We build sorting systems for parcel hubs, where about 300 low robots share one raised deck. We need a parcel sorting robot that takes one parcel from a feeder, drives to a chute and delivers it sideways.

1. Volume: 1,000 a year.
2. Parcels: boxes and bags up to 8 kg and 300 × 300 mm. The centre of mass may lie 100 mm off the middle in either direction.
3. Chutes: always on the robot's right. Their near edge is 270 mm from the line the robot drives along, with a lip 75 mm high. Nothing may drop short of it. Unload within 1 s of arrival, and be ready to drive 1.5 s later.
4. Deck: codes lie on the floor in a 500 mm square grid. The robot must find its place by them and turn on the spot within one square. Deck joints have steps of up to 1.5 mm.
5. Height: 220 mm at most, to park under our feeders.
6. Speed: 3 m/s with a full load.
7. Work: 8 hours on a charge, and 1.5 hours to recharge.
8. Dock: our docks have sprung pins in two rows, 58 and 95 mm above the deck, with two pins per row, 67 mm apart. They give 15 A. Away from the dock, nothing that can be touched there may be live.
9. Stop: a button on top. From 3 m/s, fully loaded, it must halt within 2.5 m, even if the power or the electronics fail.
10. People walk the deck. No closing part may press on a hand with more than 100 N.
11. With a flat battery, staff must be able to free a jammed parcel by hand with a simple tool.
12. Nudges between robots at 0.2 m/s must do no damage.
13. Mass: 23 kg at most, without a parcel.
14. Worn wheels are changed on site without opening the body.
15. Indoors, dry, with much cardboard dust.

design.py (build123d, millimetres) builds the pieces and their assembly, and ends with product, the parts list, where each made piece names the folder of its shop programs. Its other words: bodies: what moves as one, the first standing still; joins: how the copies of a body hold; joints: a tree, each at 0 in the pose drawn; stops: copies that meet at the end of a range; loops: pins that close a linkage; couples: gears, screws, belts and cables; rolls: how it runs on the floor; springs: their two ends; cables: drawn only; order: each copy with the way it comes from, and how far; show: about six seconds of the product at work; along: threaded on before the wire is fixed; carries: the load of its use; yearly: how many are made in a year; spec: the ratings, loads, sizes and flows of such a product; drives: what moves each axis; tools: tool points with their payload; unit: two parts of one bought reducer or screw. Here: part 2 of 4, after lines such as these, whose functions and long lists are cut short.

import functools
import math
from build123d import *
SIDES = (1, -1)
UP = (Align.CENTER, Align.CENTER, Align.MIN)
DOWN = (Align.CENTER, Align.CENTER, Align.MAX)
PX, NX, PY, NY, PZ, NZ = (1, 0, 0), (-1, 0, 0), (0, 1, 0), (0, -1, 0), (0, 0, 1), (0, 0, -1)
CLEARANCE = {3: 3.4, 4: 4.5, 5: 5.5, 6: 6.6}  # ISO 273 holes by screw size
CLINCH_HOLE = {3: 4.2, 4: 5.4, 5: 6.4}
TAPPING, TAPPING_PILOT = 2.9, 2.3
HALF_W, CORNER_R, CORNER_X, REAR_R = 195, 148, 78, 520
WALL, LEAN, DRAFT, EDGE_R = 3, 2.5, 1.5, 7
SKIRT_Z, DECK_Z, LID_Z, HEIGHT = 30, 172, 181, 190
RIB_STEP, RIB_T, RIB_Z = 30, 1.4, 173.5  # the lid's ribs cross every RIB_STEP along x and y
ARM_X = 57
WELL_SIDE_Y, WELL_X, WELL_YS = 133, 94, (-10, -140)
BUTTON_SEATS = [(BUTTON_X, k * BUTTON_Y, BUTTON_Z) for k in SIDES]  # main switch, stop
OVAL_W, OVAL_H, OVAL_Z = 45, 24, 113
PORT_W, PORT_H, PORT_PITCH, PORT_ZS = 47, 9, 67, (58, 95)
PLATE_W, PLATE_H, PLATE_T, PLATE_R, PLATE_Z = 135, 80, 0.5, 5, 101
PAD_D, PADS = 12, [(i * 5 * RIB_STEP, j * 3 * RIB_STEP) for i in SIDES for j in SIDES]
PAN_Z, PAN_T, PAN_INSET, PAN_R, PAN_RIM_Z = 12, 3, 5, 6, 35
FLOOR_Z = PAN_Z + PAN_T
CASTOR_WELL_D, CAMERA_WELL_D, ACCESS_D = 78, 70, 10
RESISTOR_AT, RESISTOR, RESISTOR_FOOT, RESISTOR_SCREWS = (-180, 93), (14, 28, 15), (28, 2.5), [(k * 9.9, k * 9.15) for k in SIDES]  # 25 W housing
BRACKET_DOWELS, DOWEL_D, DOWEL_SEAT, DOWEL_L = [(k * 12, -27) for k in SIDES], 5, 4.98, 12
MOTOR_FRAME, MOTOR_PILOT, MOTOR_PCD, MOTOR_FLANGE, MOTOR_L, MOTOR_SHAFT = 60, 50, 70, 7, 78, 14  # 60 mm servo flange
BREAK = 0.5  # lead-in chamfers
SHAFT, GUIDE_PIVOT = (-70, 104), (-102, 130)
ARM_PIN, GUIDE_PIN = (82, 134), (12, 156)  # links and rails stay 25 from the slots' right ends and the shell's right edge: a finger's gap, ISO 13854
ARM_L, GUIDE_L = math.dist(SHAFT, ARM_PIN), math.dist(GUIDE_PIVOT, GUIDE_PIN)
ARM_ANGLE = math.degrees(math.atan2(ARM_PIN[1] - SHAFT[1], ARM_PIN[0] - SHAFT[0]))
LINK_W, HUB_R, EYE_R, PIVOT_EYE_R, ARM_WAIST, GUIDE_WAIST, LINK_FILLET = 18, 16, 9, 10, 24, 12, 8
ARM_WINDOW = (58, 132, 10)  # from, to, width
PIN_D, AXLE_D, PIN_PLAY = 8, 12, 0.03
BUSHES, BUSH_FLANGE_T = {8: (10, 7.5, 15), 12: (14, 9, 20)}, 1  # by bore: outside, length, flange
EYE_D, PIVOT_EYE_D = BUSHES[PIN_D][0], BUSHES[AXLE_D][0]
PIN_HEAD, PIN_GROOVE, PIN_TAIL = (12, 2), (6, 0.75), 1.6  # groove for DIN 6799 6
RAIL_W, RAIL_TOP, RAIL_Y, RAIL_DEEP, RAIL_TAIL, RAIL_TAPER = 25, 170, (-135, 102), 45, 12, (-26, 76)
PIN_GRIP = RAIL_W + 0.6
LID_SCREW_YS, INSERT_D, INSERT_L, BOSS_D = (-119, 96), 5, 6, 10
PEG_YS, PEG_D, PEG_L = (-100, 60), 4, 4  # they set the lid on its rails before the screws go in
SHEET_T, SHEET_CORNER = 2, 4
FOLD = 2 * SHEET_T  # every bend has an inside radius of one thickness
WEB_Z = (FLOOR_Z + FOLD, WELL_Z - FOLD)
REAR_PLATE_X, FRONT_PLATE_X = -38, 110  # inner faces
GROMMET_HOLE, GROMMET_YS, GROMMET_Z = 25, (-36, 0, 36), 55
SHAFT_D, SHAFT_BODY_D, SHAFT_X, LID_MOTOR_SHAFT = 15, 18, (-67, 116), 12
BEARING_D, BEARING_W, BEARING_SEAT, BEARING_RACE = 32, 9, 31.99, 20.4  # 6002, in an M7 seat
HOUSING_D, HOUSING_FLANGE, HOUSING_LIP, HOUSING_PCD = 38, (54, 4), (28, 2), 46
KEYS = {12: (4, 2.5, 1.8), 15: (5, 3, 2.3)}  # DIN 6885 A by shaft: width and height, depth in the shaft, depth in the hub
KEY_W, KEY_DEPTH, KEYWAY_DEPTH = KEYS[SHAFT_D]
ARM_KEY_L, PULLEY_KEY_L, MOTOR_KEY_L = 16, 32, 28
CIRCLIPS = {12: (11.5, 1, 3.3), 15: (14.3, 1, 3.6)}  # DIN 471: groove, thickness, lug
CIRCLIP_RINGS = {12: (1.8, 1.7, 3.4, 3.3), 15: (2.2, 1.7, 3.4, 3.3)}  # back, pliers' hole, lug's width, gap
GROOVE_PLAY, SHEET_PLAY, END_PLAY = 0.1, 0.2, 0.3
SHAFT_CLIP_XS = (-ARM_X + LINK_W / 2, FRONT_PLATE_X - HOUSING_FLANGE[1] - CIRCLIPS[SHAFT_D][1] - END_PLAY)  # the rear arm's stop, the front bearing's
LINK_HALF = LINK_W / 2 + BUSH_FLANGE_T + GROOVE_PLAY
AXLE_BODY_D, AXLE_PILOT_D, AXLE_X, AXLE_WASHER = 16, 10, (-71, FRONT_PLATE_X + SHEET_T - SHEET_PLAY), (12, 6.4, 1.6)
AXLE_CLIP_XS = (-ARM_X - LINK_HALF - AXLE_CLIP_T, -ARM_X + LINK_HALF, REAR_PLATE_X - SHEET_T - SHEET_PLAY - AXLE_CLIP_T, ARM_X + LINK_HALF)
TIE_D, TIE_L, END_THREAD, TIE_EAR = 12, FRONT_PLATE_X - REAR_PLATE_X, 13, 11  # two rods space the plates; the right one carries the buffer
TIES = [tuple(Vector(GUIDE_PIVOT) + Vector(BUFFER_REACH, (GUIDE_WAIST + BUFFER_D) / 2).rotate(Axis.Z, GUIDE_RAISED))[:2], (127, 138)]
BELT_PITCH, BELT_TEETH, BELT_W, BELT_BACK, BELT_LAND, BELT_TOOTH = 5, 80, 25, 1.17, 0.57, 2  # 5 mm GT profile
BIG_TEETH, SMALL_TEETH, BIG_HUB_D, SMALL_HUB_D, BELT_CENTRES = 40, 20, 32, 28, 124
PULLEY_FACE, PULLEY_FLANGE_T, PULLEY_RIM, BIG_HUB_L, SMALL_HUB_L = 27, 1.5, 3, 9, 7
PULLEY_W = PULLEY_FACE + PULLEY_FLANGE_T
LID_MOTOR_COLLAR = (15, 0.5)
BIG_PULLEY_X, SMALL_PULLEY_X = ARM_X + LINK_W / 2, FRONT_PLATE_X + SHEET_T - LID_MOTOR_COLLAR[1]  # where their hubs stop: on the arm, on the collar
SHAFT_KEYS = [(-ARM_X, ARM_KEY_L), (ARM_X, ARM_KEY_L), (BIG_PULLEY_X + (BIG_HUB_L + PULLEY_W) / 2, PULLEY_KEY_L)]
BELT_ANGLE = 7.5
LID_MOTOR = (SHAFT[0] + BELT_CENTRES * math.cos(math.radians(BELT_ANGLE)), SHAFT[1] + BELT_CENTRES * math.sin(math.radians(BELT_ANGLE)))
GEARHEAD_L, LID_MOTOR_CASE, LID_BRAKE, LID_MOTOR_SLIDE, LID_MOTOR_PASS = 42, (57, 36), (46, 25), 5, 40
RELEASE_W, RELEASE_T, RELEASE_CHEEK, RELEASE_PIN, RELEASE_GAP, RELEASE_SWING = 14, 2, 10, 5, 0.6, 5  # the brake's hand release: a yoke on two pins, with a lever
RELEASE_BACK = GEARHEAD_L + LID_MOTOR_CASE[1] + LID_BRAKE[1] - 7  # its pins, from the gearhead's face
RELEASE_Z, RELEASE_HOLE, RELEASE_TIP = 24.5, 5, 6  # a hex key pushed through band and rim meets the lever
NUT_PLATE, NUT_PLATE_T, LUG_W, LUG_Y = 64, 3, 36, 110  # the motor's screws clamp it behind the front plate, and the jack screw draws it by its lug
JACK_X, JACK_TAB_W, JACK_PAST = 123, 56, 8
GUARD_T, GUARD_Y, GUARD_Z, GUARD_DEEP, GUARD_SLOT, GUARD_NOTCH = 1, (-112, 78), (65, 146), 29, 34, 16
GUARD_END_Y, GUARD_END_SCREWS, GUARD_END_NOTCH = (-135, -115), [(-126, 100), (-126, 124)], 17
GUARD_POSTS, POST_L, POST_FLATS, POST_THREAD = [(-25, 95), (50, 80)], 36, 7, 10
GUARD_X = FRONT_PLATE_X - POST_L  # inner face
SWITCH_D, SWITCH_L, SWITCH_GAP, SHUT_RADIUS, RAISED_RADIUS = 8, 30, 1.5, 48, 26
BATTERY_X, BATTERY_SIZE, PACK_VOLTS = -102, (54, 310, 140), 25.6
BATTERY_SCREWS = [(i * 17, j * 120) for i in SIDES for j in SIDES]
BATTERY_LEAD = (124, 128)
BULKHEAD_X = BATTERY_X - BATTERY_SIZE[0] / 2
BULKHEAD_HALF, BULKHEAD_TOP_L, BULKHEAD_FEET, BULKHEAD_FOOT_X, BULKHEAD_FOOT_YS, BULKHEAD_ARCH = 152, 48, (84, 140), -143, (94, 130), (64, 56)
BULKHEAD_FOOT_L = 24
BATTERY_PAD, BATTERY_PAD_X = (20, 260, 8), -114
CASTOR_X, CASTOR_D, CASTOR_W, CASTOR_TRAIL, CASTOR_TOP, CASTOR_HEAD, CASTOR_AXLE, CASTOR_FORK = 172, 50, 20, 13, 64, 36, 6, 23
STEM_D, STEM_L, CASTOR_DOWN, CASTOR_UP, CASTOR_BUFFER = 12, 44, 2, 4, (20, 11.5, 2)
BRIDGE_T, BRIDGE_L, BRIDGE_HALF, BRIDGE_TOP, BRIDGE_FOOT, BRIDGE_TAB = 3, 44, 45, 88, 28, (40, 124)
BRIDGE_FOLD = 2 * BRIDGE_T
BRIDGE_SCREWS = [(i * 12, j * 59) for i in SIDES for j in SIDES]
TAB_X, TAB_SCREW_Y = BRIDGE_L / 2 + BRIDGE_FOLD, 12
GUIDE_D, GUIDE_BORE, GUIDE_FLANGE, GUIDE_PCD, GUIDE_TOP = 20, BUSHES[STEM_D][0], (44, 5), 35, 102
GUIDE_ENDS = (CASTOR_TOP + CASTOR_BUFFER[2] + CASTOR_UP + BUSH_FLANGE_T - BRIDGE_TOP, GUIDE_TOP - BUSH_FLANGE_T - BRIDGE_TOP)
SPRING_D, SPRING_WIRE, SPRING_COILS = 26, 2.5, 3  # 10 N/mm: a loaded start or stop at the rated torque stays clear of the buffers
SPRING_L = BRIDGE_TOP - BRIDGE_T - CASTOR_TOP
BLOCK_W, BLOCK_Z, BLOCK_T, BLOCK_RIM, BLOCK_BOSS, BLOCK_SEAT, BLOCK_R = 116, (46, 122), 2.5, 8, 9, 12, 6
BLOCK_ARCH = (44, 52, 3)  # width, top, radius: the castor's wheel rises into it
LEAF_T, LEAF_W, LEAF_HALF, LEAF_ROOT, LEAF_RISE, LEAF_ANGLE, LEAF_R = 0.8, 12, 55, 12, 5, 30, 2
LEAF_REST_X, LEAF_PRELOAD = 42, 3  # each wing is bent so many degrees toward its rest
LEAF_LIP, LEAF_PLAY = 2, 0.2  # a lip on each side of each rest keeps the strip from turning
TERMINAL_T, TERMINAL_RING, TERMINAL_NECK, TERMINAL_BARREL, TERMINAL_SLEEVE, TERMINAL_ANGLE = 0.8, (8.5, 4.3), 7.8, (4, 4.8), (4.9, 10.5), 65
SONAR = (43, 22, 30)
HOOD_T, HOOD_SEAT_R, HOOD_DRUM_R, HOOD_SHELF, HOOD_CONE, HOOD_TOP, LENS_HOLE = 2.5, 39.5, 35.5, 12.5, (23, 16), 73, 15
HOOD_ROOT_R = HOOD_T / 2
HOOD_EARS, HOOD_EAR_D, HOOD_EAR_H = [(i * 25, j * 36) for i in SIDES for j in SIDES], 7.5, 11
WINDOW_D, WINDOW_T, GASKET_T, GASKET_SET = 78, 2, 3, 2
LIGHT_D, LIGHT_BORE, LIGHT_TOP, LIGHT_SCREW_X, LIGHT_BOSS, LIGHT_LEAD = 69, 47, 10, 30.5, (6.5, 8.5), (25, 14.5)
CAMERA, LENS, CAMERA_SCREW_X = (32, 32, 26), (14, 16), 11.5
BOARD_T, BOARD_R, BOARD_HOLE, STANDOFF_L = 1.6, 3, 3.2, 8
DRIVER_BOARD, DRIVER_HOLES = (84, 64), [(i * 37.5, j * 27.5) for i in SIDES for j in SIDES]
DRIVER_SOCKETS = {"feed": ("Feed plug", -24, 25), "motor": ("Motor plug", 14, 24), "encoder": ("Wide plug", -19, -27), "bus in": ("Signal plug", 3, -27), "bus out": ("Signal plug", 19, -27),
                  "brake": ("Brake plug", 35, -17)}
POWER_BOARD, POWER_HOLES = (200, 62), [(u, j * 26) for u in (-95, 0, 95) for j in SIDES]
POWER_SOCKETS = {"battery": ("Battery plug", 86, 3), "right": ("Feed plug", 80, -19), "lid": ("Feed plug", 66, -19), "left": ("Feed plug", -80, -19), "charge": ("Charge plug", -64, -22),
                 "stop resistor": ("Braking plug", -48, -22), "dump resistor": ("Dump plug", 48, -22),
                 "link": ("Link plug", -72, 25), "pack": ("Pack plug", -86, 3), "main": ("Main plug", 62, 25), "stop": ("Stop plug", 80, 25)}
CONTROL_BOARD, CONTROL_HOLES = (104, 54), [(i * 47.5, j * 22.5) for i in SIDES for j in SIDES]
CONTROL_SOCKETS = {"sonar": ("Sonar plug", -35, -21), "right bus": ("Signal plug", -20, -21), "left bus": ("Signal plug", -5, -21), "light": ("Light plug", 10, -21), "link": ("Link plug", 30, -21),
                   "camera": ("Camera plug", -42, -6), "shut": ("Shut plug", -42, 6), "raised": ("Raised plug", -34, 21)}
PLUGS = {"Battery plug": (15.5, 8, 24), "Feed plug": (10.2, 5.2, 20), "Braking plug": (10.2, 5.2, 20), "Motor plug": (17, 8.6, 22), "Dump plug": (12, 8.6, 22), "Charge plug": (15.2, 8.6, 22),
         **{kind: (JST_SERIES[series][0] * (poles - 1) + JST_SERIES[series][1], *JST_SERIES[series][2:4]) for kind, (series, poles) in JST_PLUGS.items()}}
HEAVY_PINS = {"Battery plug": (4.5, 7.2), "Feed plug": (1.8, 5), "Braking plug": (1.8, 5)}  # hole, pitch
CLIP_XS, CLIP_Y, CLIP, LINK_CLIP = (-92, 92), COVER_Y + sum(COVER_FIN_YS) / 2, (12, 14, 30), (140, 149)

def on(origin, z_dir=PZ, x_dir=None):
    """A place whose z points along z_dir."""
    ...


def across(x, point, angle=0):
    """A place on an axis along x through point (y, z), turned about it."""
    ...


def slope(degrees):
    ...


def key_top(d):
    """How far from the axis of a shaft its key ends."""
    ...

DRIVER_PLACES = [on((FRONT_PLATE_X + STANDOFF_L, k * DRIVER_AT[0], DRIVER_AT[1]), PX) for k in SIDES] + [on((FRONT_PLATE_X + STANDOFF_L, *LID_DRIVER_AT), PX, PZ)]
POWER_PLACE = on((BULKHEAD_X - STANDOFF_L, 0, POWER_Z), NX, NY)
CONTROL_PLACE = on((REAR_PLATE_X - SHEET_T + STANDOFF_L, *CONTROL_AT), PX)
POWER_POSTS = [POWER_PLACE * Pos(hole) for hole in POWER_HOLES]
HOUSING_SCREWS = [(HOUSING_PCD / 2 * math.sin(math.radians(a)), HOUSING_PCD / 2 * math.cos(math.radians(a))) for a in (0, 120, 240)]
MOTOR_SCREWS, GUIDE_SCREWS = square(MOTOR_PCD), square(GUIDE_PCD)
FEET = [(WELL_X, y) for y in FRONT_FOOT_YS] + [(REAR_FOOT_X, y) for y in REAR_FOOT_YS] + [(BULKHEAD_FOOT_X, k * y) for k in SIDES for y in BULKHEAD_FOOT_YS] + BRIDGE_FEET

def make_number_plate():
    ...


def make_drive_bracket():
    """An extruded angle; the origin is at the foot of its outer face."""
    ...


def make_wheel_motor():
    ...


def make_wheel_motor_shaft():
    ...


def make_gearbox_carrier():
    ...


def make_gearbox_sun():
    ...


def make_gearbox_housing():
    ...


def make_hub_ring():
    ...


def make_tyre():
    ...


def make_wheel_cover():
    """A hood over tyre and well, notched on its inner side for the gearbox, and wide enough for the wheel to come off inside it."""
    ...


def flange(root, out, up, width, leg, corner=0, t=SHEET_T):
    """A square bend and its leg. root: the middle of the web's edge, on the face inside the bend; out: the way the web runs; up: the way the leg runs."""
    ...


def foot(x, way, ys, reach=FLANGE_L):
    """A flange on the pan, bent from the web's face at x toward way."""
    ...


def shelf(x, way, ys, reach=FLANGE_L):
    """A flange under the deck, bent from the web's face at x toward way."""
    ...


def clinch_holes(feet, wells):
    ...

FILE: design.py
def make_bulkhead():
    face = BULKHEAD_X - SHEET_T
    flanges = [foot(face, -1, [k * y for y in BULKHEAD_FEET], BULKHEAD_FOOT_L) for k in SIDES] + [shelf(BULKHEAD_X, 1, (-BULKHEAD_HALF, BULKHEAD_HALF), BULKHEAD_TOP_L)]
    nuts = clinch_holes(FEET[8:12], [(-WELL_X, y) for y in WELL_YS])
    with BuildPart() as bulkhead:
        with BuildSketch(Plane.YZ.offset(face)) as web:
            with Locations((0, sum(WEB_Z) / 2)):
                Rectangle(2 * BULKHEAD_HALF, WEB_Z[1] - WEB_Z[0])
            fillet(web.vertices().group_by(Axis.Y)[0], SHEET_CORNER)
            RectangleRounded(BULKHEAD_ARCH[0], 2 * BULKHEAD_ARCH[1], 2 * SHEET_CORNER, mode=Mode.SUBTRACT)  # room for the castor's swing
            with Locations(*[(k * BATTERY_LEAD[0], BATTERY_LEAD[1]) for k in SIDES]):
                Circle(GROMMET_HOLE / 2 + 2, mode=Mode.SUBTRACT)
            with Locations(*[(post.position.Y, post.position.Z) for post in POWER_POSTS]):
                Circle(CLINCH_HOLE[3] / 2, mode=Mode.SUBTRACT)
        extrude(amount=SHEET_T)
        add(flanges)
        add(nuts, mode=Mode.SUBTRACT)
    return bulkhead.part


def make_castor_bridge():
    """A hat over the castor, with a tab that carries the sensor or the contact block."""
    top, t, fold = BRIDGE_TOP - FLOOR_Z, BRIDGE_T, BRIDGE_FOLD
    legs = [flange((0, k * (BRIDGE_HALF - fold), top - t), (0, k, 0), NZ, BRIDGE_L, top - 2 * fold, t=t) for k in SIDES]
    feet = [flange((0, k * BRIDGE_HALF, fold), NZ, (0, k, 0), BRIDGE_L, BRIDGE_FOOT - fold, SHEET_CORNER, t) for k in SIDES]
    tab = flange((BRIDGE_L / 2, 0, top), PX, PZ, BRIDGE_TAB[0], BRIDGE_TAB[1] - BRIDGE_TOP - t, SHEET_CORNER, t)
    with BuildPart() as bridge:
        with Locations((0, 0, top)):
            Box(BRIDGE_L, 2 * (BRIDGE_HALF - fold), t, align=DOWN)
            Hole(GUIDE_D / 2 + 0.1)
            with Locations(*GUIDE_SCREWS):
                Hole(CLEARANCE[4] / 2)
        add([*legs, *feet, tab])
        with Locations(*BRIDGE_SCREWS):
            Hole(CLINCH_HOLE[5] / 2)
        with Locations(*[on((TAB_X, k * TAB_SCREW_Y, OVAL_Z - FLOOR_Z), PX) for k in SIDES]):
            Hole(CLEARANCE[4] / 2)
    return bridge.part


def make_belt_guard():
    """A tray between the front arm and the belt. It is open at one end, and slotted for shaft and axle, so that it draws out to the left."""
    t = GUARD_T
    (y0, y1), (z0, z1) = (GUARD_Y[0], GUARD_Y[1] - 2 * t), (GUARD_Z[0] + 2 * t, GUARD_Z[1] - 2 * t)
    sides = [((y0 + y1 - t) / 2, z0, NZ, y1 - y0 - t), ((y0 + y1 - t) / 2, z1, PZ, y1 - y0 - t), (y1, (z0 + z1) / 2, PY, z1 - z0 - 2 * t)]
    walls = [flange((GUARD_X, y, z), out, PX, width, GUARD_DEEP - t, SHEET_CORNER, t) for y, z, out, width in sides]
    with BuildPart() as guard:
        with BuildSketch(Plane.YZ.offset(GUARD_X - t)):
            with Locations((y0, z0)):
                Rectangle(y1 - y0, z1 - z0, align=Align.MIN)
            with Locations((y0, SHAFT[1])):
                SlotCenterToCenter(2 * (SHAFT[0] - y0), GUARD_SLOT, mode=Mode.SUBTRACT)
            with Locations((y0, GUIDE_PIVOT[1] - GUARD_NOTCH / 2)):
                RectangleRounded(2 * (GUIDE_PIVOT[0] - y0) + GUARD_NOTCH, 2 * GUARD_NOTCH, SHEET_CORNER, mode=Mode.SUBTRACT)
            with Locations(*GUARD_POSTS):
                Circle(CLEARANCE[4] / 2, mode=Mode.SUBTRACT)
        extrude(amount=t)
        add(walls)
    return guard.part


def make_guard_end():
    """An angle on the front plate, which shuts the belt guard's open end."""
    t, middle, high = GUARD_T, sum(GUARD_Z) / 2, GUARD_Z[1] - GUARD_Z[0]
    wall = flange((FRONT_PLATE_X - t, GUARD_END_Y[1], middle), PY, NX, high, POST_L - 2 * t, SHEET_CORNER, t)
    with BuildPart() as end:
        with BuildSketch(Plane.YZ.offset(FRONT_PLATE_X - t)) as ear:
            with Locations((sum(GUARD_END_Y) / 2, middle)):
                Rectangle(GUARD_END_Y[1] - GUARD_END_Y[0], high)
            with Locations(TIES[0]):
                Rectangle(GUARD_END_NOTCH, GUARD_END_NOTCH, mode=Mode.SUBTRACT)
            fillet([corner for corner in ear.vertices() if corner.X < GUARD_END_Y[1] - 1], SHEET_CORNER - t)
            with Locations(*GUARD_END_SCREWS):
                Circle(CLINCH_HOLE[4] / 2, mode=Mode.SUBTRACT)
        extrude(amount=t)
        add(wall)
    return end.part


def make_lid_rail():
    """A channel, open below; the origin is on its back."""
    (y0, y1), (t0, t1) = RAIL_Y, RAIL_TAPER
    cheeks = [flange((k * (RAIL_W / 2 - FOLD), (y0 + y1) / 2, -SHEET_T), (k, 0, 0), NZ, y1 - y0, RAIL_DEEP) for k in SIDES]
    with BuildPart() as rail:
        with Locations((0, (y0 + y1) / 2)):
            Box(RAIL_W - 2 * FOLD, y1 - y0, SHEET_T, align=DOWN)
        add(cheeks)
        with BuildSketch(Plane.YZ) as side:
            Polygon((y0, 0), (y0, -RAIL_TAIL), (t0, -RAIL_TAIL), (t1, -RAIL_DEEP), (y1, -RAIL_DEEP), (y1, 0), align=None)
            fillet(side.vertices().filter_by(lambda corner: corner.Y < -1), SHEET_CORNER)
            with Locations(*[(y, z - RAIL_TOP) for y, z in (ARM_PIN, GUIDE_PIN)]):
                Circle(PIN_D / 2, mode=Mode.SUBTRACT)
        extrude(amount=RAIL_W, both=True, mode=Mode.INTERSECT)
        with Locations(*[(0, y) for y in LID_SCREW_YS + PEG_YS]):
            Hole(CLEARANCE[4] / 2)
    return rail.part


def make_charging_contact():
    """A strip screwed down at its middle, with a wing on a rest behind each slot."""
    run = LEAF_RISE / slope(LEAF_ANGLE)
    half = [(LEAF_ROOT, 0), (LEAF_ROOT + run, LEAF_RISE), (LEAF_HALF, LEAF_RISE)]
    under = [(-x, z) for x, z in half[::-1]] + half
    shift = LEAF_T * slope(LEAF_ANGLE / 2)
    over = [(x - math.copysign(shift, x) * (abs(x) < LEAF_HALF), z + LEAF_T) for x, z in under]
    with BuildPart() as leaf:
        with BuildSketch(Plane.XZ) as section:
            Polygon(*under, *over[::-1], align=None)
            for z, r in ((0, LEAF_R + LEAF_T), (LEAF_T, LEAF_R), (LEAF_RISE, LEAF_R), (LEAF_RISE + LEAF_T, LEAF_R + LEAF_T)):
                fillet([corner for corner in section.vertices() if abs(corner.Y - z) < 0.001 and abs(corner.X) < LEAF_HALF - 1], r)
        extrude(amount=LEAF_W / 2, both=True)
        Hole(CLEARANCE[4] / 2)
    return leaf.part


# ---------------------------------------------------------------- lift


def turned(profile):
    """A solid of revolution about z from (diameter, z) corners."""
    with BuildPart() as body:
        with BuildSketch(Plane.XZ):
            Polygon(*[(d / 2, z) for d, z in profile], align=None)
        revolve(axis=Axis.Z)
    return body.part


def groove(size, z):
    """The room of a DIN 471 circlip that lies from z upward."""
    d, t, _ = CIRCLIPS[size]
    return turned([(d, z - GROOVE_PLAY / 2), (size + 1, z - GROOVE_PLAY / 2), (size + 1, z + t + GROOVE_PLAY / 2), (d, z + t + GROOVE_PLAY / 2)])


SHAFT_SHOULDERS = (REAR_PLATE_X + HOUSING_FLANGE[1], ARM_X - LINK_W / 2)
AXLE_SHOULDERS = (REAR_PLATE_X, ARM_X - LINK_HALF)


def stepped(ends, shoulders, d, body_d):
    """A shaft with a journal at each end."""
    (z0, z1), (s0, s1) = ends, shoulders
    return turned([(0, z0), (d - 2 * BREAK, z0), (d, z0 + BREAK), (d, s0), (body_d, s0), (body_d, s1), (d, s1), (d, z1 - BREAK), (d - 2 * BREAK, z1), (0, z1)])


def make_lift_shaft():
    blank, slots = stepped(SHAFT_X, SHAFT_SHOULDERS, SHAFT_D, SHAFT_BODY_D), [groove(SHAFT_D, z) for z in SHAFT_CLIP_XS]
    with BuildPart() as shaft:
        add(blank)
        add(slots, mode=Mode.SUBTRACT)
        with BuildSketch(Plane((KEY_DEPTH - SHAFT_D / 2, 0, 0), PZ, NX)):
            for z, length in SHAFT_KEYS:
                with Locations((z, 0)):
                    SlotOverall(length, KEY_W)
        extrude(amount=KEY_DEPTH + 1, mode=Mode.SUBTRACT)
    return shaft.part


def make_link_axle():
    """Its pilot enters the front plate, where a screw clamps it against turning."""
    (z0, z1), (s0, s1), d, pilot = AXLE_X, AXLE_SHOULDERS, AXLE_D - PIN_PLAY, AXLE_PILOT_D - PIN_PLAY
    blank = turned([(0, z0), (d - 2 * BREAK, z0), (d, z0 + BREAK), (d, s0), (AXLE_BODY_D, s0), (AXLE_BODY_D, s1), (d, s1), (d, FRONT_PLATE_X),
                    (pilot, FRONT_PLATE_X), (pilot, z1 - BREAK), (pilot - 2 * BREAK, z1), (0, z1)])
    slots = [groove(AXLE_D, z) for z in AXLE_CLIP_XS]
    with BuildPart() as axle:
        add(blank)
        add(slots, mode=Mode.SUBTRACT)
        with Locations((0, 0, z1)):
            Hole(6 / 2, END_THREAD)
    return axle.part


def make_tie_rod():
    with BuildPart() as rod:
        Cylinder(TIE_D / 2, TIE_L, align=UP)
        chamfer(rod.edges().filter_by(GeomType.CIRCLE), BREAK)
        with Locations(Pos(0, 0, TIE_L), on((0, 0, 0), NZ)):
            Hole(6 / 2, END_THREAD)
    return rod.part


def make_rail_pin():
    (head_d, head_t), (groove_d, groove_w), d, grip = PIN_HEAD, PIN_GROOVE, PIN_D - PIN_PLAY, PIN_GRIP
    end = grip + groove_w + PIN_TAIL
    return turned([(0, -head_t), (head_d, -head_t), (head_d, 0), (d, 0), (d, grip), (groove_d, grip), (groove_d, grip + groove_w), (d, grip + groove_w),
                   (d, end - BREAK), (d - 2 * BREAK, end), (0, end)])


def make_bearing_housing():
    """The origin is on the flange's face that lies on the plate."""
    (flange_d, flange_t), (lip_d, lip_t) = HOUSING_FLANGE, HOUSING_LIP
    seat = flange_t - BEARING_W
    end = seat - lip_t
    blank = turned([(lip_d, end), (HOUSING_D - 2 * BREAK, end), (HOUSING_D, end + BREAK), (HOUSING_D, 0), (flange_d, 0), (flange_d, flange_t),
                    (BEARING_D + 2 * BREAK, flange_t), (BEARING_SEAT, flange_t - BREAK), (BEARING_SEAT, seat), (lip_d, seat)])
    with BuildPart() as housing:
        add(blank)
        with Locations(*HOUSING_SCREWS):
            Hole(4 / 2)
    return housing.part


def arm_outline():
    """A hub and a tapered beam, which clears the guide link's eye when the lid is raised."""
    root = ARM_WAIST / 2
    taper = math.asin((root - EYE_R) / ARM_L)
    s, c = math.sin(taper), math.cos(taper)
    with BuildSketch() as outline:
        with BuildLine():
            ThreePointArc((ARM_L + EYE_R * s, -EYE_R * c), (ARM_L + EYE_R, 0), (ARM_L + EYE_R * s, EYE_R * c))
            Polyline((ARM_L + EYE_R * s, EYE_R * c), (root * s, root * c), (root * s, -root * c), (ARM_L + EYE_R * s, -EYE_R * c))
        make_face()
        Circle(HUB_R)
        fillet(outline.vertices().filter_by(lambda corner: corner.X < HUB_R and abs(corner.Y) > 1), LINK_FILLET)
    return outline.sketch


def make_lift_arm():
    outline, (start, end, width) = arm_outline(), ARM_WINDOW
    with BuildPart() as arm:
        extrude(outline, LINK_W / 2, both=True)
        for x, d in ((0, SHAFT_D), (ARM_L, EYE_D)):
            with Locations(*[on((x, 0, k * LINK_W / 2), (0, 0, k)) for k in SIDES]):
                CounterSinkHole(d / 2, d / 2 + BREAK, counter_sink_angle=90)  # H7
        with BuildSketch():
            Rectangle(SHAFT_D / 2 + KEYWAY_DEPTH, KEY_W, align=(Align.MAX, Align.CENTER))
            with Locations(((start + end) / 2, 0)):
                SlotOverall(end - start, width)
        extrude(amount=LINK_W, both=True, mode=Mode.SUBTRACT)
        with Locations(on((-SHAFT_D / 2, 0, 0), NX)):
            Cylinder(5 / 2, HUB_R, align=UP, mode=Mode.SUBTRACT)  # set screw over the key
    return arm.part


def guide_outline():
    with BuildSketch() as outline:
        Rectangle(GUIDE_L, GUIDE_WAIST, align=(Align.MIN, Align.CENTER))
        Circle(PIVOT_EYE_R)
        with Locations((GUIDE_L, 0)):
            Circle(EYE_R)
        fillet(outline.vertices().filter_by(lambda corner: abs(abs(corner.Y) - GUIDE_WAIST / 2) < 0.001), LINK_FILLET)
    return outline.sketch


def make_guide_link():
    outline = guide_outline()
    with BuildPart() as link:
        extrude(outline, LINK_W / 2, both=True)
        for x, d in ((0, PIVOT_EYE_D), (GUIDE_L, EYE_D)):
            with Locations(*[on((x, 0, k * LINK_W / 2), (0, 0, k)) for k in SIDES]):
                CounterSinkHole(d / 2, d / 2 + BREAK, counter_sink_angle=90)  # H7
    return link.part


# ---------------------------------------------------------------- castor guide, contact block, camera hood, boards


def make_castor_guide():
    """The origin is on the flange's face that lies on the bridge; each end takes a bush."""
    (flange_d, flange_t), (low, top), mouth = GUIDE_FLANGE, GUIDE_ENDS, GUIDE_BORE + 2 * BREAK
    blank = turned([(GUIDE_BORE, low + BREAK), (mouth, low), (GUIDE_D - 2 * BREAK, low), (GUIDE_D, low + BREAK), (GUIDE_D, 0), (flange_d, 0), (flange_d, flange_t), (GUIDE_D, flange_t),
                    (GUIDE_D, top - BREAK), (GUIDE_D - 2 * BREAK, top), (mouth, top), (GUIDE_BORE, top - BREAK)])  # bore H7
    with BuildPart() as guide:
        add(blank)
        with Locations(*GUIDE_SCREWS):
            Hole(4 / 2)
    return guide.part


def make_castor_spring():
    with BuildPart() as spring:
        Cylinder(SPRING_D / 2, SPRING_L, align=UP)
        Hole(SPRING_D / 2 - SPRING_WIRE)
    return spring.part


def block_outline(inset):
    (low, top), (arch_w, arch_z, arch_r) = BLOCK_Z, BLOCK_ARCH
    with BuildSketch(Plane.XY.offset(inset)) as outline:
        with Locations((0, (low + top) / 2)):
            RectangleRounded(BLOCK_W - 2 * inset, top - low - 2 * inset, BLOCK_R - inset)
        RectangleRounded(arch_w + 2 * inset, 2 * (arch_z + inset), arch_r + inset, mode=Mode.SUBTRACT)
    return outline.sketch


def make_contact_block():
    """An insulating tray with its back on the bridge's tab; y is the height above the floor."""
    back, pocket = block_outline(0), block_outline(BLOCK_T)
    with BuildPart() as block:
        extrude(back, BLOCK_RIM, dir=PZ, taper=DRAFT)
        extrude(pocket, BLOCK_RIM, dir=PZ, taper=-DRAFT, mode=Mode.SUBTRACT)
        with BuildSketch(Plane.XY.offset(BLOCK_T)), Locations((0, sum(PORT_ZS) / 2)):
            Rectangle(BLOCK_W - BLOCK_T, RIB_T + 0.4)  # barrier between the poles
        extrude(amount=BLOCK_RIM - BLOCK_T - 1, taper=DRAFT)
        with BuildSketch(Plane.XY.offset(BLOCK_T)), Locations(*[(k * LEAF_REST_X, z) for k in SIDES for z in PORT_ZS]):
            Rectangle(RIB_T + 0.6, LEAF_W + 2 * (LEAF_LIP + LEAF_PLAY + BREAK))  # rests that back the wings against the dock's sprung pins
        extrude(amount=BLOCK_SEAT + LEAF_RISE + LEAF_LIP - BLOCK_T, taper=1)
        with BuildSketch(Plane.XY.offset(BLOCK_SEAT + LEAF_RISE)), Locations(*[(0, z) for z in PORT_ZS]):
            Rectangle(BLOCK_W, LEAF_W + 2 * LEAF_PLAY)
        extrude(amount=LEAF_LIP, taper=-10, mode=Mode.SUBTRACT)
        with Locations(*[(0, z, BLOCK_T) for z in PORT_ZS]):
            Cone(BOSS_D / 2 + 0.3, BOSS_D / 2, BLOCK_SEAT - BLOCK_T, align=UP)
            Cone(INSERT_D / 2 - 0.15, INSERT_D / 2, BLOCK_SEAT - BLOCK_T - INSERT_L, align=UP, mode=Mode.SUBTRACT)
        with Locations(*[(0, z, BLOCK_SEAT) for z in PORT_ZS]):
            Cylinder(INSERT_D / 2, INSERT_L, align=DOWN, mode=Mode.SUBTRACT)
        with Locations(*[(k * TAB_SCREW_Y, OVAL_Z) for k in SIDES]):
            Cone(BLOCK_BOSS / 2 + 0.2, BLOCK_BOSS / 2, BLOCK_RIM - 1, align=UP)
            Hole(INSERT_D / 2)
    return block.part


HOOD_STEP, HOOD_LEAN = GASKET_SET + WINDOW_T, 0.3
HOOD_INSIDE = [(HOOD_SEAT_R, 0), (HOOD_SEAT_R - HOOD_LEAN, HOOD_STEP), (HOOD_DRUM_R, HOOD_STEP), (HOOD_DRUM_R - HOOD_LEAN, HOOD_SHELF), (HOOD_CONE[0], HOOD_SHELF),
               (HOOD_CONE[1], HOOD_TOP - HOOD_T)]


def hood_pilots():
    """The cored holes of the screws that hold the hood and the light ring."""
    with BuildPart() as pilots:
        with Locations(*[(k * LIGHT_SCREW_X, 0, LIGHT_TOP) for k in SIDES]):
            Cone(TAPPING_PILOT / 2 + 0.02, TAPPING_PILOT / 2 - 0.07, LIGHT_BOSS[1], align=UP)
        with Locations(*HOOD_EARS):
            Cone(TAPPING_PILOT / 2 + 0.02, TAPPING_PILOT / 2 - 0.1, HOOD_EAR_H, align=UP)
    return pilots.part


def hood_body(grow):
    """The hood as a solid: grow 0 is its room, grow HOOD_T its outside. Above the window's seat the wall bends with HOOD_ROOT_R on the inner side of each corner."""
    corners = [(r + grow, z + grow * (z > 0)) for r, z in HOOD_INSIDE]
    step, drum, cone, top = corners[2:]
    radii = {drum: HOOD_ROOT_R + grow, cone: HOOD_ROOT_R + HOOD_T - grow, top: HOOD_ROOT_R + grow}
    if grow:
        radii[step] = HOOD_ROOT_R
    with BuildPart() as body:
        with BuildSketch(Plane.XZ) as section:
            Polygon((0, 0), *corners, (0, top[1]), align=None)
            for corner, r in radii.items():
                fillet(section.vertices().sort_by_distance((*corner, 0))[0], r)
        revolve(axis=Axis.Z)
    return body.part


def make_camera_hood():
    """A stepped drum that clamps the window and carries the light ring, and a cone that carries the camera."""
    outside, room, pilots = hood_body(HOOD_T), hood_body(0), hood_pilots()
    with BuildPart() as hood:
        add(outside)
        add(room, mode=Mode.SUBTRACT)
        Hole(LENS_HOLE / 2)
        with Locations(*HOOD_EARS):
            Cone(HOOD_EAR_D / 2 + 0.2, HOOD_EAR_D / 2, HOOD_EAR_H, align=UP)
        with Locations(*[(k * LIGHT_SCREW_X, 0, LIGHT_TOP) for k in SIDES]):
            Cone(LIGHT_BOSS[0] / 2, LIGHT_BOSS[0] / 2 + 0.1, HOOD_SHELF - LIGHT_TOP, align=UP)
        with Locations(*[(k * LIGHT_SCREW_X, 0, HOOD_SHELF) for k in SIDES]):
            Cone(LIGHT_BOSS[0] / 2 + 0.1, LIGHT_BOSS[0] / 2, LIGHT_TOP + LIGHT_BOSS[1] - HOOD_SHELF, align=UP)
        add(pilots, mode=Mode.SUBTRACT)
        with Locations((*LIGHT_LEAD, HOOD_SHELF)):
            Cylinder(LIGHT_BOSS[0] / 2, HOOD_T + HOOD_ROOT_R, align=UP, mode=Mode.SUBTRACT)
        with Locations(*[(k * CAMERA_SCREW_X, 0, HOOD_TOP) for k in SIDES]):
            Cylinder(CLEARANCE[3] / 2, HOOD_T, align=DOWN, mode=Mode.SUBTRACT)
    return hood.part


def ring(outer, bore, thickness):
    with BuildPart() as disc:
        Cylinder(outer / 2, thickness, align=UP)
        if bore:
            Hole(bore / 2)
    return disc.part


def make_window():
    return ring(WINDOW_D, 0, WINDOW_T)


def make_window_gasket():
    return ring(WINDOW_D, CAMERA_WELL_D, GASKET_T)


def make_battery_pad():
    with BuildPart() as pad:
        with BuildSketch():
            RectangleRounded(*BATTERY_PAD[:2], SHEET_CORNER)
        extrude(amount=-BATTERY_PAD[2])
    return pad.part


def board(size, holes, sockets):
    with BuildPart() as bare:
        with BuildSketch():
            RectangleRounded(*size, BOARD_R)
            with Locations(*holes):
                Circle(BOARD_HOLE / 2, mode=Mode.SUBTRACT)
            for kind, u, v in sockets.values():
                if kind in HEAVY_PINS:
                    with Locations((u, v)), GridLocations(HEAVY_PINS[kind][1], 0, 2, 1):
                        Circle(HEAVY_PINS[kind][0] / 2, mode=Mode.SUBTRACT)
        extrude(amount=BOARD_T)
    return bare.part


def make_driver_board():
    return board(DRIVER_BOARD, DRIVER_HOLES, DRIVER_SOCKETS)


def make_power_board():
    return board(POWER_BOARD, POWER_HOLES, POWER_SOCKETS)


def make_control_board():
    return board(CONTROL_BOARD, CONTROL_HOLES, CONTROL_SOCKETS)


def make_light_ring():
    with BuildPart() as bare:
        Cylinder(LIGHT_D / 2, BOARD_T, align=UP)
        Hole(LIGHT_BORE / 2)
        with Locations(*[(k * LIGHT_SCREW_X, 0) for k in SIDES]):
            Hole(BOARD_HOLE / 2)
    return bare.part


# ---------------------------------------------------------------- bought units


def make_battery():
    with BuildPart() as battery:
        Box(*BATTERY_SIZE, align=UP)
        fillet(battery.edges().filter_by(Axis.Z) + battery.edges().group_by(Axis.Z)[-1], 4)
        with Locations(*BATTERY_SCREWS):
            Cylinder(5 / 2, 10, align=UP, mode=Mode.SUBTRACT)
        with Locations(*[on((-BATTERY_SIZE[0] / 2, k * BATTERY_LEAD[0], BATTERY_LEAD[1] - FLOOR_Z), NX) for k in SIDES]):
            Cone(9, 6, 8, align=UP)  # moulded glands of its two leads
    return battery.part


def make_lid_motor():
    """The origin is on the gearhead's face, and the shaft points to +z."""
    with BuildPart() as motor:
        with BuildSketch():
            RectangleRounded(MOTOR_FRAME, MOTOR_FRAME, 4)
        extrude(amount=-GEARHEAD_L)
        Cylinder(LID_MOTOR_CASE[0] / 2, GEARHEAD_L + LID_MOTOR_CASE[1], align=DOWN)  # motor and encoder
        Cylinder(LID_BRAKE[0] / 2, GEARHEAD_L + LID_MOTOR_CASE[1] + LID_BRAKE[1], align=DOWN)
        chamfer(motor.edges().sort_by(Axis.Z)[0], 2)
        with Locations(on((0, 0, -RELEASE_BACK), PX)):
            Cylinder(RELEASE_PIN / 2, LID_BRAKE[0] + 4 * RELEASE_T)
        with Locations(*MOTOR_SCREWS):
            Hole(CLEARANCE[5] / 2)
        Hole(LID_MOTOR_COLLAR[0] / 2 + 0.03, 30)
    return motor.part


def make_release_lever():
    """The origin is between its pins; the brake's own springs press it forward."""
    inside, reach = LID_BRAKE[0] / 2 + RELEASE_GAP, LID_MOTOR[1] - RELEASE_Z + RELEASE_TIP
    with BuildPart() as lever:
        with BuildSketch(Plane.YZ):
            Circle(inside + RELEASE_T)
            Circle(inside, mode=Mode.SUBTRACT)
        extrude(amount=RELEASE_CHEEK, both=True)
        with BuildSketch(Plane.XZ):
            Circle(RELEASE_CHEEK / 2)
            Rectangle(RELEASE_CHEEK, reach, align=(Align.CENTER, Align.MAX))
            Circle(RELEASE_PIN / 2 + PIN_PLAY, mode=Mode.SUBTRACT)
        extrude(amount=LID_BRAKE[0], both=True, mode=Mode.INTERSECT)
        with BuildSketch(Plane.YZ.offset(RELEASE_CHEEK / 2)) as blade:
            with Locations((0, -inside)):
                Rectangle(RELEASE_W, reach - inside, align=(Align.CENTER, Align.MAX))
            fillet(blade.vertices().group_by(Axis.Y)[0], SHEET_CORNER)
        extrude(amount=-RELEASE_T)
    return lever.part

def make_lid_motor_shaft():
    collar_d, collar_t = LID_MOTOR_COLLAR
    with BuildPart() as shaft:
        with Locations((0, 0, collar_t)):
            Cylinder(collar_d / 2, 29.9 + collar_t, align=DOWN)
            Cylinder(LID_MOTOR_SHAFT / 2, SMALL_HUB_L + PULLEY_W, align=UP)
        chamfer(shaft.edges().sort_by(Axis.Z)[-1], BREAK)
        with BuildSketch(Plane((0, 0, collar_t + MOTOR_KEY_L / 2), PZ, NX)):
            SlotOverall(MOTOR_KEY_L, KEYS[LID_MOTOR_SHAFT][0])  # its key
        extrude(amount=key_top(LID_MOTOR_SHAFT))
    return shaft.part


def pitch_radius(teeth):
    return teeth * BELT_PITCH / math.tau


def make_pulley(teeth, hub_d, hub_l, bore):
    """Hub, flange and teeth follow each other along z; keyway and set screw point to -x."""
    tips, (key_w, _, keyway) = pitch_radius(teeth) - BELT_LAND, KEYS[bore]
    with BuildPart() as pulley:
        with BuildSketch(Plane.XY.offset(hub_l + PULLEY_W)):
            Circle(tips)
            with PolarLocations(tips, teeth):
                SlotOverall(2 * BELT_TOOTH + 0.4, 3.3, mode=Mode.SUBTRACT)
        extrude(amount=-PULLEY_FACE)
        with Locations((0, 0, hub_l)):
            Cylinder(tips + PULLEY_RIM, PULLEY_FLANGE_T, align=UP)
            Cylinder(hub_d / 2, hub_l, align=DOWN)
        Hole(bore / 2)
        Box(bore / 2 + keyway, key_w, hub_l + PULLEY_W, align=(Align.MAX, Align.CENTER, Align.MIN), mode=Mode.SUBTRACT)
        with Locations(on((-bore / 2, 0, hub_l / 2), NX)):
            Cylinder(5 / 2, hub_d, align=UP, mode=Mode.SUBTRACT)
    return pulley.part


BIG_R, SMALL_R = pitch_radius(BIG_TEETH), pitch_radius(SMALL_TEETH)
BELT_LEAN = math.asin((BIG_R - SMALL_R) / BELT_CENTRES)
BELT_RUN = BELT_CENTRES * math.cos(BELT_LEAN)
BELT_WRAP = SMALL_R * (math.pi - 2 * BELT_LEAN)
BELT_PHASE = BIG_R * (math.pi / 2 - BELT_LEAN - math.radians(ARM_ANGLE - BELT_ANGLE)) % BELT_PITCH  # a tooth lies in each groove of the big pulley
SMALL_PULLEY_ANGLE = BELT_ANGLE + math.degrees(math.pi / 2 - BELT_LEAN - (BELT_PHASE - BELT_RUN) % BELT_PITCH / SMALL_R) - 180


def belt_point(s, out):
    """The point that lies s along the loop, clockwise from the top of the big pulley, and out from the pitch line."""
    sin, cos = math.sin(BELT_LEAN), math.cos(BELT_LEAN)
    if s < BELT_RUN:
        return (BIG_R + out) * sin + s * cos, (BIG_R + out) * cos - s * sin
    if (s := s - BELT_RUN) < BELT_WRAP:
        turn = math.pi / 2 - BELT_LEAN - s / SMALL_R
        return BELT_CENTRES + (SMALL_R + out) * math.cos(turn), (SMALL_R + out) * math.sin(turn)
    if (s := s - BELT_WRAP) < BELT_RUN:
        return BELT_CENTRES + (SMALL_R + out) * sin - s * cos, -(SMALL_R + out) * cos - s * sin
    turn = BELT_LEAN - math.pi / 2 - (s - BELT_RUN) / BIG_R
    return (BIG_R + out) * math.cos(turn), (BIG_R + out) * math.sin(turn)


def make_belt():
    tooth = [(-1.55, 0), (-1.2, 0.75 * BELT_TOOTH), (0, BELT_TOOTH), (1.2, 0.75 * BELT_TOOTH), (1.55, 0)]
    inside = [belt_point((BELT_PHASE + k * BELT_PITCH + s) % (BELT_TEETH * BELT_PITCH), -BELT_LAND - depth) for k in range(BELT_TEETH) for s, depth in tooth]
    corners = [belt_point(s, BELT_BACK) for s in (0, BELT_RUN, BELT_RUN + BELT_WRAP, 2 * BELT_RUN + BELT_WRAP)]
    with BuildPart() as belt:
        with BuildSketch():
            with BuildLine():
                Line(*corners[:2])
                ThreePointArc(corners[1], (BELT_CENTRES + SMALL_R + BELT_BACK, 0), corners[2])
                Line(*corners[2:])
                ThreePointArc(corners[3], (-BIG_R - BELT_BACK, 0), corners[0])
            make_face()
            Polygon(*inside[::-1], align=None, mode=Mode.SUBTRACT)
        extrude(amount=BELT_W / 2, both=True)
    return belt.part


STEM_CLIP_Z = GUIDE_TOP + CASTOR_DOWN - CASTOR_TOP


def make_castor_head():
    """The origin of the castor's three parts is on top of its head."""
    blank = turned([(0, -11), (12, -11), (12, -9.7), (8, -9.7), (8, -4), (CASTOR_HEAD, -4), (CASTOR_HEAD, -1), (CASTOR_HEAD - 2, 0), (STEM_D, 0),
                    (STEM_D, STEM_L - 1), (STEM_D - 2, STEM_L), (0, STEM_L)])
    slot = groove(STEM_D, STEM_CLIP_Z)
    with BuildPart() as head:
        add(blank)
        add(slot, mode=Mode.SUBTRACT)
    return head.part


def make_castor_fork():
    axle = CASTOR_D / 2 - CASTOR_TOP
    with BuildPart() as fork:
        with BuildSketch(Plane.XZ):
            Polygon((-CASTOR_TRAIL - 6, axle), (-CASTOR_TRAIL + 6, axle), (11, -7), (-11, -7), align=None)
            with Locations((-CASTOR_TRAIL, axle)):
                Circle(7)
        extrude(amount=CASTOR_FORK / 2 + SHEET_T, both=True)
        Box(CASTOR_D, CASTOR_FORK, 2 * CASTOR_D, align=DOWN, mode=Mode.SUBTRACT)
        with Locations((0, 0, -4.1)):
            Cylinder(CASTOR_HEAD / 2, 5.5, align=DOWN)  # ball race
            Hole(4.05)
        with Locations(on((-CASTOR_TRAIL, 0, axle), PY)):
            Cylinder(CASTOR_AXLE / 2, CASTOR_FORK + 10)
    return fork.part


def make_castor_wheel():
    with BuildPart() as wheel:
        with Locations(on((-CASTOR_TRAIL, 0, CASTOR_D / 2 - CASTOR_TOP), PY)):
            Cylinder(CASTOR_D / 2, CASTOR_W)
            fillet(wheel.edges().filter_by(GeomType.CIRCLE), 4)
            Cylinder(7, CASTOR_FORK - 0.4)
            Hole(CASTOR_AXLE / 2 + 0.05)
    return wheel.part


def make_sonar():
    width, height, depth = SONAR
    with BuildPart() as sonar:
        with BuildSketch():
            SlotOverall(width, height)
        extrude(amount=depth)
        with Locations(*[(k * (width - height) / 2, 0, depth) for k in SIDES]):
            Hole(8, 1)  # sender and receiver
        with Locations(*[(k * TAB_SCREW_Y, 0) for k in SIDES]):
            Cylinder(4 / 2, 9, align=UP, mode=Mode.SUBTRACT)
    return sonar.part


def make_camera():
    with BuildPart() as camera:
        Box(*CAMERA, align=UP)
        fillet(camera.edges().filter_by(Axis.Z), 3)
        Cylinder(LENS[0] / 2, LENS[1], align=DOWN)  # M12 lens
        with Locations(*[(k * CAMERA_SCREW_X, 0) for k in SIDES]):
            Cylinder(3 / 2, 8, align=UP, mode=Mode.SUBTRACT)
    return camera.part


def make_button_body():
    with BuildPart() as body:
        Cylinder(25 / 2, 2.2, align=UP)
        chamfer(body.edges().sort_by(Axis.Z)[-1], 0.8)
        Cylinder(22 / 2, 16, align=DOWN)
        Box(3, 12.3, WALL, align=(Align.CENTER, Align.MAX, Align.MAX))  # lug in the key notch
        Cylinder(20 / 2, 30, align=DOWN)  # contact block
        with Locations((0, 0, 2.2)):
            Hole(8.6, 5.6)
    return body.part


def make_power_button():
    with BuildPart() as button:
        with Locations((0, 0, -0.4)):
            Cylinder(8.5, 4.4, align=UP)
        fillet(button.edges().sort_by(Axis.Z)[-1], 1.2)
    return button.part


def make_stop_button():
    with BuildPart() as button:
        with Locations((0, 0, 4.2)):
            Cylinder(12.5, 6, align=UP)
            fillet(button.edges().sort_by(Axis.Z)[-1], 1.5)
            with PolarLocations(14, 12):
                Cylinder(2.2, 6, align=UP, mode=Mode.SUBTRACT)  # flutes
            Cylinder(8.5, 5.6, align=DOWN)
    return button.part


def make_plug(kind):
    """A board socket with its keyed plug in it."""
    length, width, height = PLUGS[kind]
    with BuildPart() as plug:
        Box(length, width, 0.6 * height, align=UP)
        Box(length - 1.2, width - 1.2, height, align=UP)
        chamfer(plug.edges().filter_by(Axis.Z).group_by(Axis.X)[-1], 1)
    return plug.part


def make_terminal():
    (ring_d, hole_d), (barrel_d, barrel_l) = TERMINAL_RING, TERMINAL_BARREL
    with BuildPart() as terminal:
        with BuildSketch():
            Circle(ring_d / 2)
            Rectangle(TERMINAL_NECK - 0.2, 0.85 * barrel_d, align=(Align.MIN, Align.CENTER))
            Circle(hole_d / 2, mode=Mode.SUBTRACT)
        extrude(amount=TERMINAL_T)
        with BuildSketch(Plane.YZ.offset(TERMINAL_NECK - TERMINAL_T)), Locations((0, barrel_d / 2)):
            Circle(barrel_d / 2)
            Circle(barrel_d / 2 - TERMINAL_T, mode=Mode.SUBTRACT)
        extrude(amount=barrel_l)
    return terminal.part


def make_terminal_sleeve():
    with BuildPart() as sleeve:
        with BuildSketch(Plane.YZ.offset(TERMINAL_NECK)), Locations((0, TERMINAL_BARREL[0] / 2)):
            Circle(TERMINAL_SLEEVE[0] / 2)
            Circle(TERMINAL_BARREL[0] / 2 + 0.03, mode=Mode.SUBTRACT)
        extrude(amount=TERMINAL_SLEEVE[1])
    return sleeve.part


def make_guard_post():
    with BuildPart() as post:
        Cylinder(0.59 * POST_FLATS, POST_L, align=UP)
        chamfer(post.edges().filter_by(GeomType.CIRCLE), 0.08 * POST_FLATS)
        with BuildSketch():
            RegularPolygon(POST_FLATS / 2, 6, major_radius=False, rotation=30)
        extrude(amount=POST_L, mode=Mode.INTERSECT)
        with Locations((0, 0, 0), (0, 0, POST_L - POST_THREAD)):
            Cylinder(4 / 2, POST_THREAD, align=UP, mode=Mode.SUBTRACT)
    return post.part


def make_cable_clip():
    length, width, height = CLIP
    with BuildPart() as clip:
        Box(length, width, height, align=UP)
        with Locations((0, 0, 2)):
            Box(length, width - 3, height - 3.5, align=UP, mode=Mode.SUBTRACT)
    return clip.part


def make_grommet():
    return turned([(19, -2), (31, -2), (31, 0), (GROMMET_HOLE, 0), (GROMMET_HOLE, SHEET_T), (31, SHEET_T), (31, SHEET_T + 2), (19, SHEET_T + 2)])


def make_bush(bore):
    outer, length, flange_d = BUSHES[bore]
    end = BUSH_FLANGE_T - length
    return turned([(bore + 0.04, end), (outer - 1, end), (outer, end + 0.8), (outer, 0), (flange_d, 0), (flange_d, BUSH_FLANGE_T), (bore + 0.04, BUSH_FLANGE_T)])


def make_resistor():
    """Its twin lead leaves the end at -y."""
    (width, length, height), (foot_w, foot_t) = RESISTOR, RESISTOR_FOOT
    with BuildPart() as resistor:
        Box(width, length, height, align=UP)
        fillet(resistor.edges().filter_by(Axis.Y).group_by(Axis.Z)[-1], 3)
        Box(foot_w, length, foot_t, align=UP)
        with Locations(*RESISTOR_SCREWS):
            Hole(BOARD_HOLE / 2)
    return resistor.part


def make_hole_plug():
    """The origin is under its head, and four barbed fingers point to -z."""
    shank, barb, bore = ACCESS_D - 0.1, ACCESS_D + 0.6, ACCESS_D - 2.2
    blank = turned([(0, 0), (bore, 0), (bore, -9), (shank - 1, -9), (barb, -PAN_T - 0.4), (shank, -PAN_T), (shank, 0), (13, 0), (13, 1.2), (0, 1.5)])
    with BuildPart() as plug:
        add(blank)
        with Locations((0, 0, -0.8)), PolarLocations(ACCESS_D / 2, 4):
            Box(ACCESS_D / 2, 1.4, 9, align=DOWN, mode=Mode.SUBTRACT)
    return plug.part


# ---------------------------------------------------------------- standard parts


def make_screw(d, length, head_d, head_h, socket, domed):
    """The origin is under the head, and the shank points to -z."""
    top = [(head_d, 0.2 * head_h), (0.85 * head_d, 0.6 * head_h), (0.55 * head_d, head_h)] if domed else [(head_d, 0.9 * head_h), (0.9 * head_d, head_h)]
    blank = turned([(0, -length), (0.8 * d, -length), (d, 0.1 * d - length), (d, 0), (head_d, 0), *top, (0, head_h)])
    with BuildPart() as screw:
        add(blank)
        with BuildSketch(Plane.XY.offset(head_h)):
            RegularPolygon(socket / 2, 6, major_radius=False)
        extrude(amount=-0.55 * head_h, mode=Mode.SUBTRACT)
    return screw.part


@functools.cache
def button_screw(d, length):
    return make_screw(d, length, *{3: (5.7, 1.65, 2), 4: (7.6, 2.2, 2.5), 5: (9.5, 2.75, 3), 6: (10.5, 3.3, 4)}[d], True)


@functools.cache
def cap_screw(d, length):
    return make_screw(d, length, *{4: (7, 4, 3), 5: (8.5, 5, 4)}[d], False)


@functools.cache
def tapping_screw(length):
    return turned([(0, -length), (0.6, -length), (TAPPING, 2.3 - length), (TAPPING, 0), (5.5, 0), (5.5, 1.4), (3.6, 2.4), (0, 2.4)])


def make_set_screw():
    with BuildPart() as screw:
        Cylinder(5 / 2, 6, align=DOWN)
        chamfer(screw.edges().sort_by(Axis.Z)[0], 0.6)
        with BuildSketch():
            RegularPolygon(2.5 / 2, 6, major_radius=False)
        extrude(amount=-2.3, mode=Mode.SUBTRACT)
    return screw.part


def make_clinch_nut(d):
    body, high = {3: (6.3, 1.5), 4: (7.9, 2), 5: (8.7, 2)}[d]
    return turned([(d, -0.9), (CLINCH_HOLE[d], -0.9), (CLINCH_HOLE[d], 0), (body, 0), (body, high), (d, high)])


def make_nut(d, flats, height):
    with BuildPart() as nut:
        with BuildSketch():
            RegularPolygon(flats / 2, 6, major_radius=False, rotation=30)
            Circle(d / 2, mode=Mode.SUBTRACT)
        extrude(amount=height)
    return nut.part


def make_circlip(size):
    (d, thickness, lug), (back, hole, wide, gap) = CIRCLIPS[size], CIRCLIP_RINGS[size]
    inner, aside = d / 2, (gap + wide) / 2
    with BuildPart() as clip:
        with BuildSketch() as flat:
            with Locations((0, 0.2 * back)):
                Circle(inner + 0.8 * back)
            with Locations(*[(k * aside, -0.6 * inner) for k in SIDES]):
                Rectangle(wide, inner + lug, align=(Align.CENTER, Align.MAX))
            Circle(inner + lug, mode=Mode.INTERSECT)
            Circle(inner, mode=Mode.SUBTRACT)
            Rectangle(gap, inner + 2 * lug, align=(Align.CENTER, Align.MAX), mode=Mode.SUBTRACT)
            fillet(flat.vertices(), 0.15 * back)
            with Locations(*[(k * aside, -math.sqrt((inner + lug - hole) ** 2 - aside**2)) for k in SIDES]):
                Circle(hole / 2, mode=Mode.SUBTRACT)
        extrude(amount=thickness)
    return clip.part


def make_e_clip():
    with BuildPart() as clip:
        with BuildSketch():
            Circle(6)
            Circle(PIN_GROOVE[0] / 2, mode=Mode.SUBTRACT)
            Rectangle(5.3, 7, align=(Align.CENTER, Align.MAX), mode=Mode.SUBTRACT)
        extrude(amount=0.7)
    return clip.part


def make_key(length):
    with BuildPart() as key:
        with BuildSketch():
            SlotOverall(length, KEY_W)
        extrude(amount=KEY_W)
    return key.part


def make_dowel():
    return turned([(0, 0), (DOWEL_D - 1, 0), (DOWEL_D, BREAK), (DOWEL_D, DOWEL_L - BREAK), (DOWEL_D - 1, DOWEL_L), (0, DOWEL_L)])


def make_insert():
    return turned([(4, 0), (4, -INSERT_L), (INSERT_D, -INSERT_L), (INSERT_D, 0)])


# ---------------------------------------------------------------- places

LINK_XS = [k * ARM_X for k in SIDES]  # front, rear
HOUSING_PLACES = [on((FRONT_PLATE_X, *SHAFT), NX, NY), on((REAR_PLATE_X, *SHAFT), PX)]
BEARING_PLACES = [place * Pos(0, 0, HOUSING_FLANGE[1] - BEARING_W) for place in HOUSING_PLACES]
PIN_PLACES = [on((k * (ARM_X + RAIL_W / 2), *pin), (-k, 0, 0), (0, -k, 0)) for k in SIDES for pin in (ARM_PIN, GUIDE_PIN)]
BUSH_PLACES = [on((x + k * LINK_W / 2, *eye), (k, 0, 0)) for x in LINK_XS for eye in (ARM_PIN, GUIDE_PIN) for k in SIDES]
GUIDE_PLACES = [Pos(k * CASTOR_X, 0, BRIDGE_TOP) for k in SIDES]
LARGE_BUSH_PLACES = ([on((x + k * LINK_W / 2, *GUIDE_PIVOT), (k, 0, 0)) for x in LINK_XS for k in SIDES]
                     + [place * on((0, 0, z), way) for place in GUIDE_PLACES for z, way in zip(GUIDE_ENDS, (NZ, PZ))])
KEY_PLACES = [across(x, SHAFT, ARM_ANGLE) * on((KEY_DEPTH - SHAFT_D / 2, 0, 0), NX, PZ) for x, _ in SHAFT_KEYS]
LID_MOTOR_PLACE, NUT_PLATE_PLACE = on((FRONT_PLATE_X + SHEET_T, *LID_MOTOR), NX), across(FRONT_PLATE_X, LID_MOTOR)
MOTOR_NUT_PLACES = [NUT_PLATE_PLACE * on((x, y, -NUT_PLATE_T), NZ) for x, y in MOTOR_SCREWS] + [on((JACK_X, LUG_Y, LID_MOTOR[1]), NY)]
SET_SCREW_PLACES = [across(x, point, angle) * on((-key_top(d) - 6, 0, 0), NX) for x, point, angle, d in (
    (ARM_X, SHAFT, ARM_ANGLE, SHAFT_D), (-ARM_X, SHAFT, ARM_ANGLE, SHAFT_D), (BIG_PULLEY_X + BIG_HUB_L / 2, SHAFT, ARM_ANGLE, SHAFT_D),
    (SMALL_PULLEY_X - SMALL_HUB_L / 2, LID_MOTOR, SMALL_PULLEY_ANGLE, LID_MOTOR_SHAFT))]
TIE_SCREW_PLACES = [on((x, *point), way) for point in TIES for x, way in ((REAR_PLATE_X - SHEET_T, NX), (FRONT_PLATE_X + SHEET_T, PX))]
GUARD_SCREW_PLACES = [across(FRONT_PLATE_X + SHEET_T, point) for point in GUARD_POSTS + GUARD_END_SCREWS] + [on((GUARD_X - GUARD_T, *point), NX) for point in GUARD_POSTS]
SWITCH_X = -ARM_X + LINK_W / 2 + SWITCH_GAP
CASTOR_PLACES = [Pos(k * CASTOR_X, 0, CASTOR_TOP) for k in SIDES]
BLOCK_PLACE = on((-CASTOR_X - TAB_X, 0, 0), NX, NY)
LEAF_PLACES = [BLOCK_PLACE * Pos(0, z, BLOCK_SEAT) for z in PORT_ZS]
TERMINAL_PLACES = [place * Pos(0, 0, LEAF_T) * Rot(0, 0, 180 - TERMINAL_ANGLE) for place in LEAF_PLACES]
BUTTON_PLACES = [Pos(seat) for seat in BUTTON_SEATS]
CLIP_PLACES = [Pos(x, k * CLIP_Y, FLOOR_Z) for k in SIDES for x in CLIP_XS] + [on((REAR_PLATE_X, *LINK_CLIP), PX), on((BULKHEAD_X - SHEET_T, *LINK_CLIP), NX)]
PLATE_Y = HALF_W - (PLATE_Z - SKIRT_Z) * slope(LEAN)
BOARDS = {"left": (DRIVER_PLACES[0], DRIVER_SOCKETS, "Driver board-1"), "right": (DRIVER_PLACES[1], DRIVER_SOCKETS, "Driver board-2"), "lid": (DRIVER_PLACES[2], DRIVER_SOCKETS, "Driver board-3"),
          "power": (POWER_PLACE, POWER_SOCKETS, "Power board-1"), "control": (CONTROL_PLACE, CONTROL_SOCKETS, "Control board-1")}
SOCKETS = {kind: [(place * Pos(u, v, BOARD_T), copy) for place, sockets, copy in BOARDS.values() for name, u, v in sockets.values() if name == kind] for kind in PLUGS}


def below(points):
    """Places for screws that come up through the pan."""
    return [on((x, y, PAN_Z), NZ) for x, y in points]


def plugs(kind):
    plug = make_plug(kind)
    return [place * plug for place, _ in SOCKETS[kind]]


if __name__ == "__main__":
    plate, pad, bracket, dowel = make_number_plate(), ring(PAD_D, 0, RIB_Z - DECK_Z), make_drive_bracket(), make_dowel()
    motor, motor_shaft, carrier, sun, housing = make_wheel_motor(), make_wheel_motor_shaft(), make_gearbox_carrier(), make_gearbox_sun(), make_gearbox_housing()
    hub_ring, tyre, cover, rail, pin, e_clip = make_hub_ring(), make_tyre(), make_wheel_cover(), make_lid_rail(), make_rail_pin(), make_e_clip()
    arm, link, key, set_screw, seat, tie = make_lift_arm(), make_guide_link(), make_key(ARM_KEY_L), make_set_screw(), make_bearing_housing(), make_tie_rod()
    inner_ring, outer_ring = ring(BEARING_RACE, SHAFT_D, BEARING_W), ring(BEARING_D, BEARING_RACE + 0.1, BEARING_W)
    bush, large_bush, buffer, resistor, hole_plug = make_bush(PIN_D), make_bush(AXLE_D), ring(*CASTOR_BUFFER), make_resistor(), make_hole_plug()
    bridge, guide, spring, head, fork, roller = make_castor_bridge(), make_castor_guide(), make_castor_spring(), make_castor_head(), make_castor_fork(), make_castor_wheel()
    foot_nut, shell_nut, small_nut, insert, standoff = make_clinch_nut(5), make_clinch_nut(4), make_clinch_nut(3), make_insert(), ring(CLINCH_HOLE[3], 3, STANDOFF_L)
    driver, leaf, terminal, grommet, clip = make_driver_board(), make_charging_contact(), make_terminal(), make_grommet(), make_cable_clip()
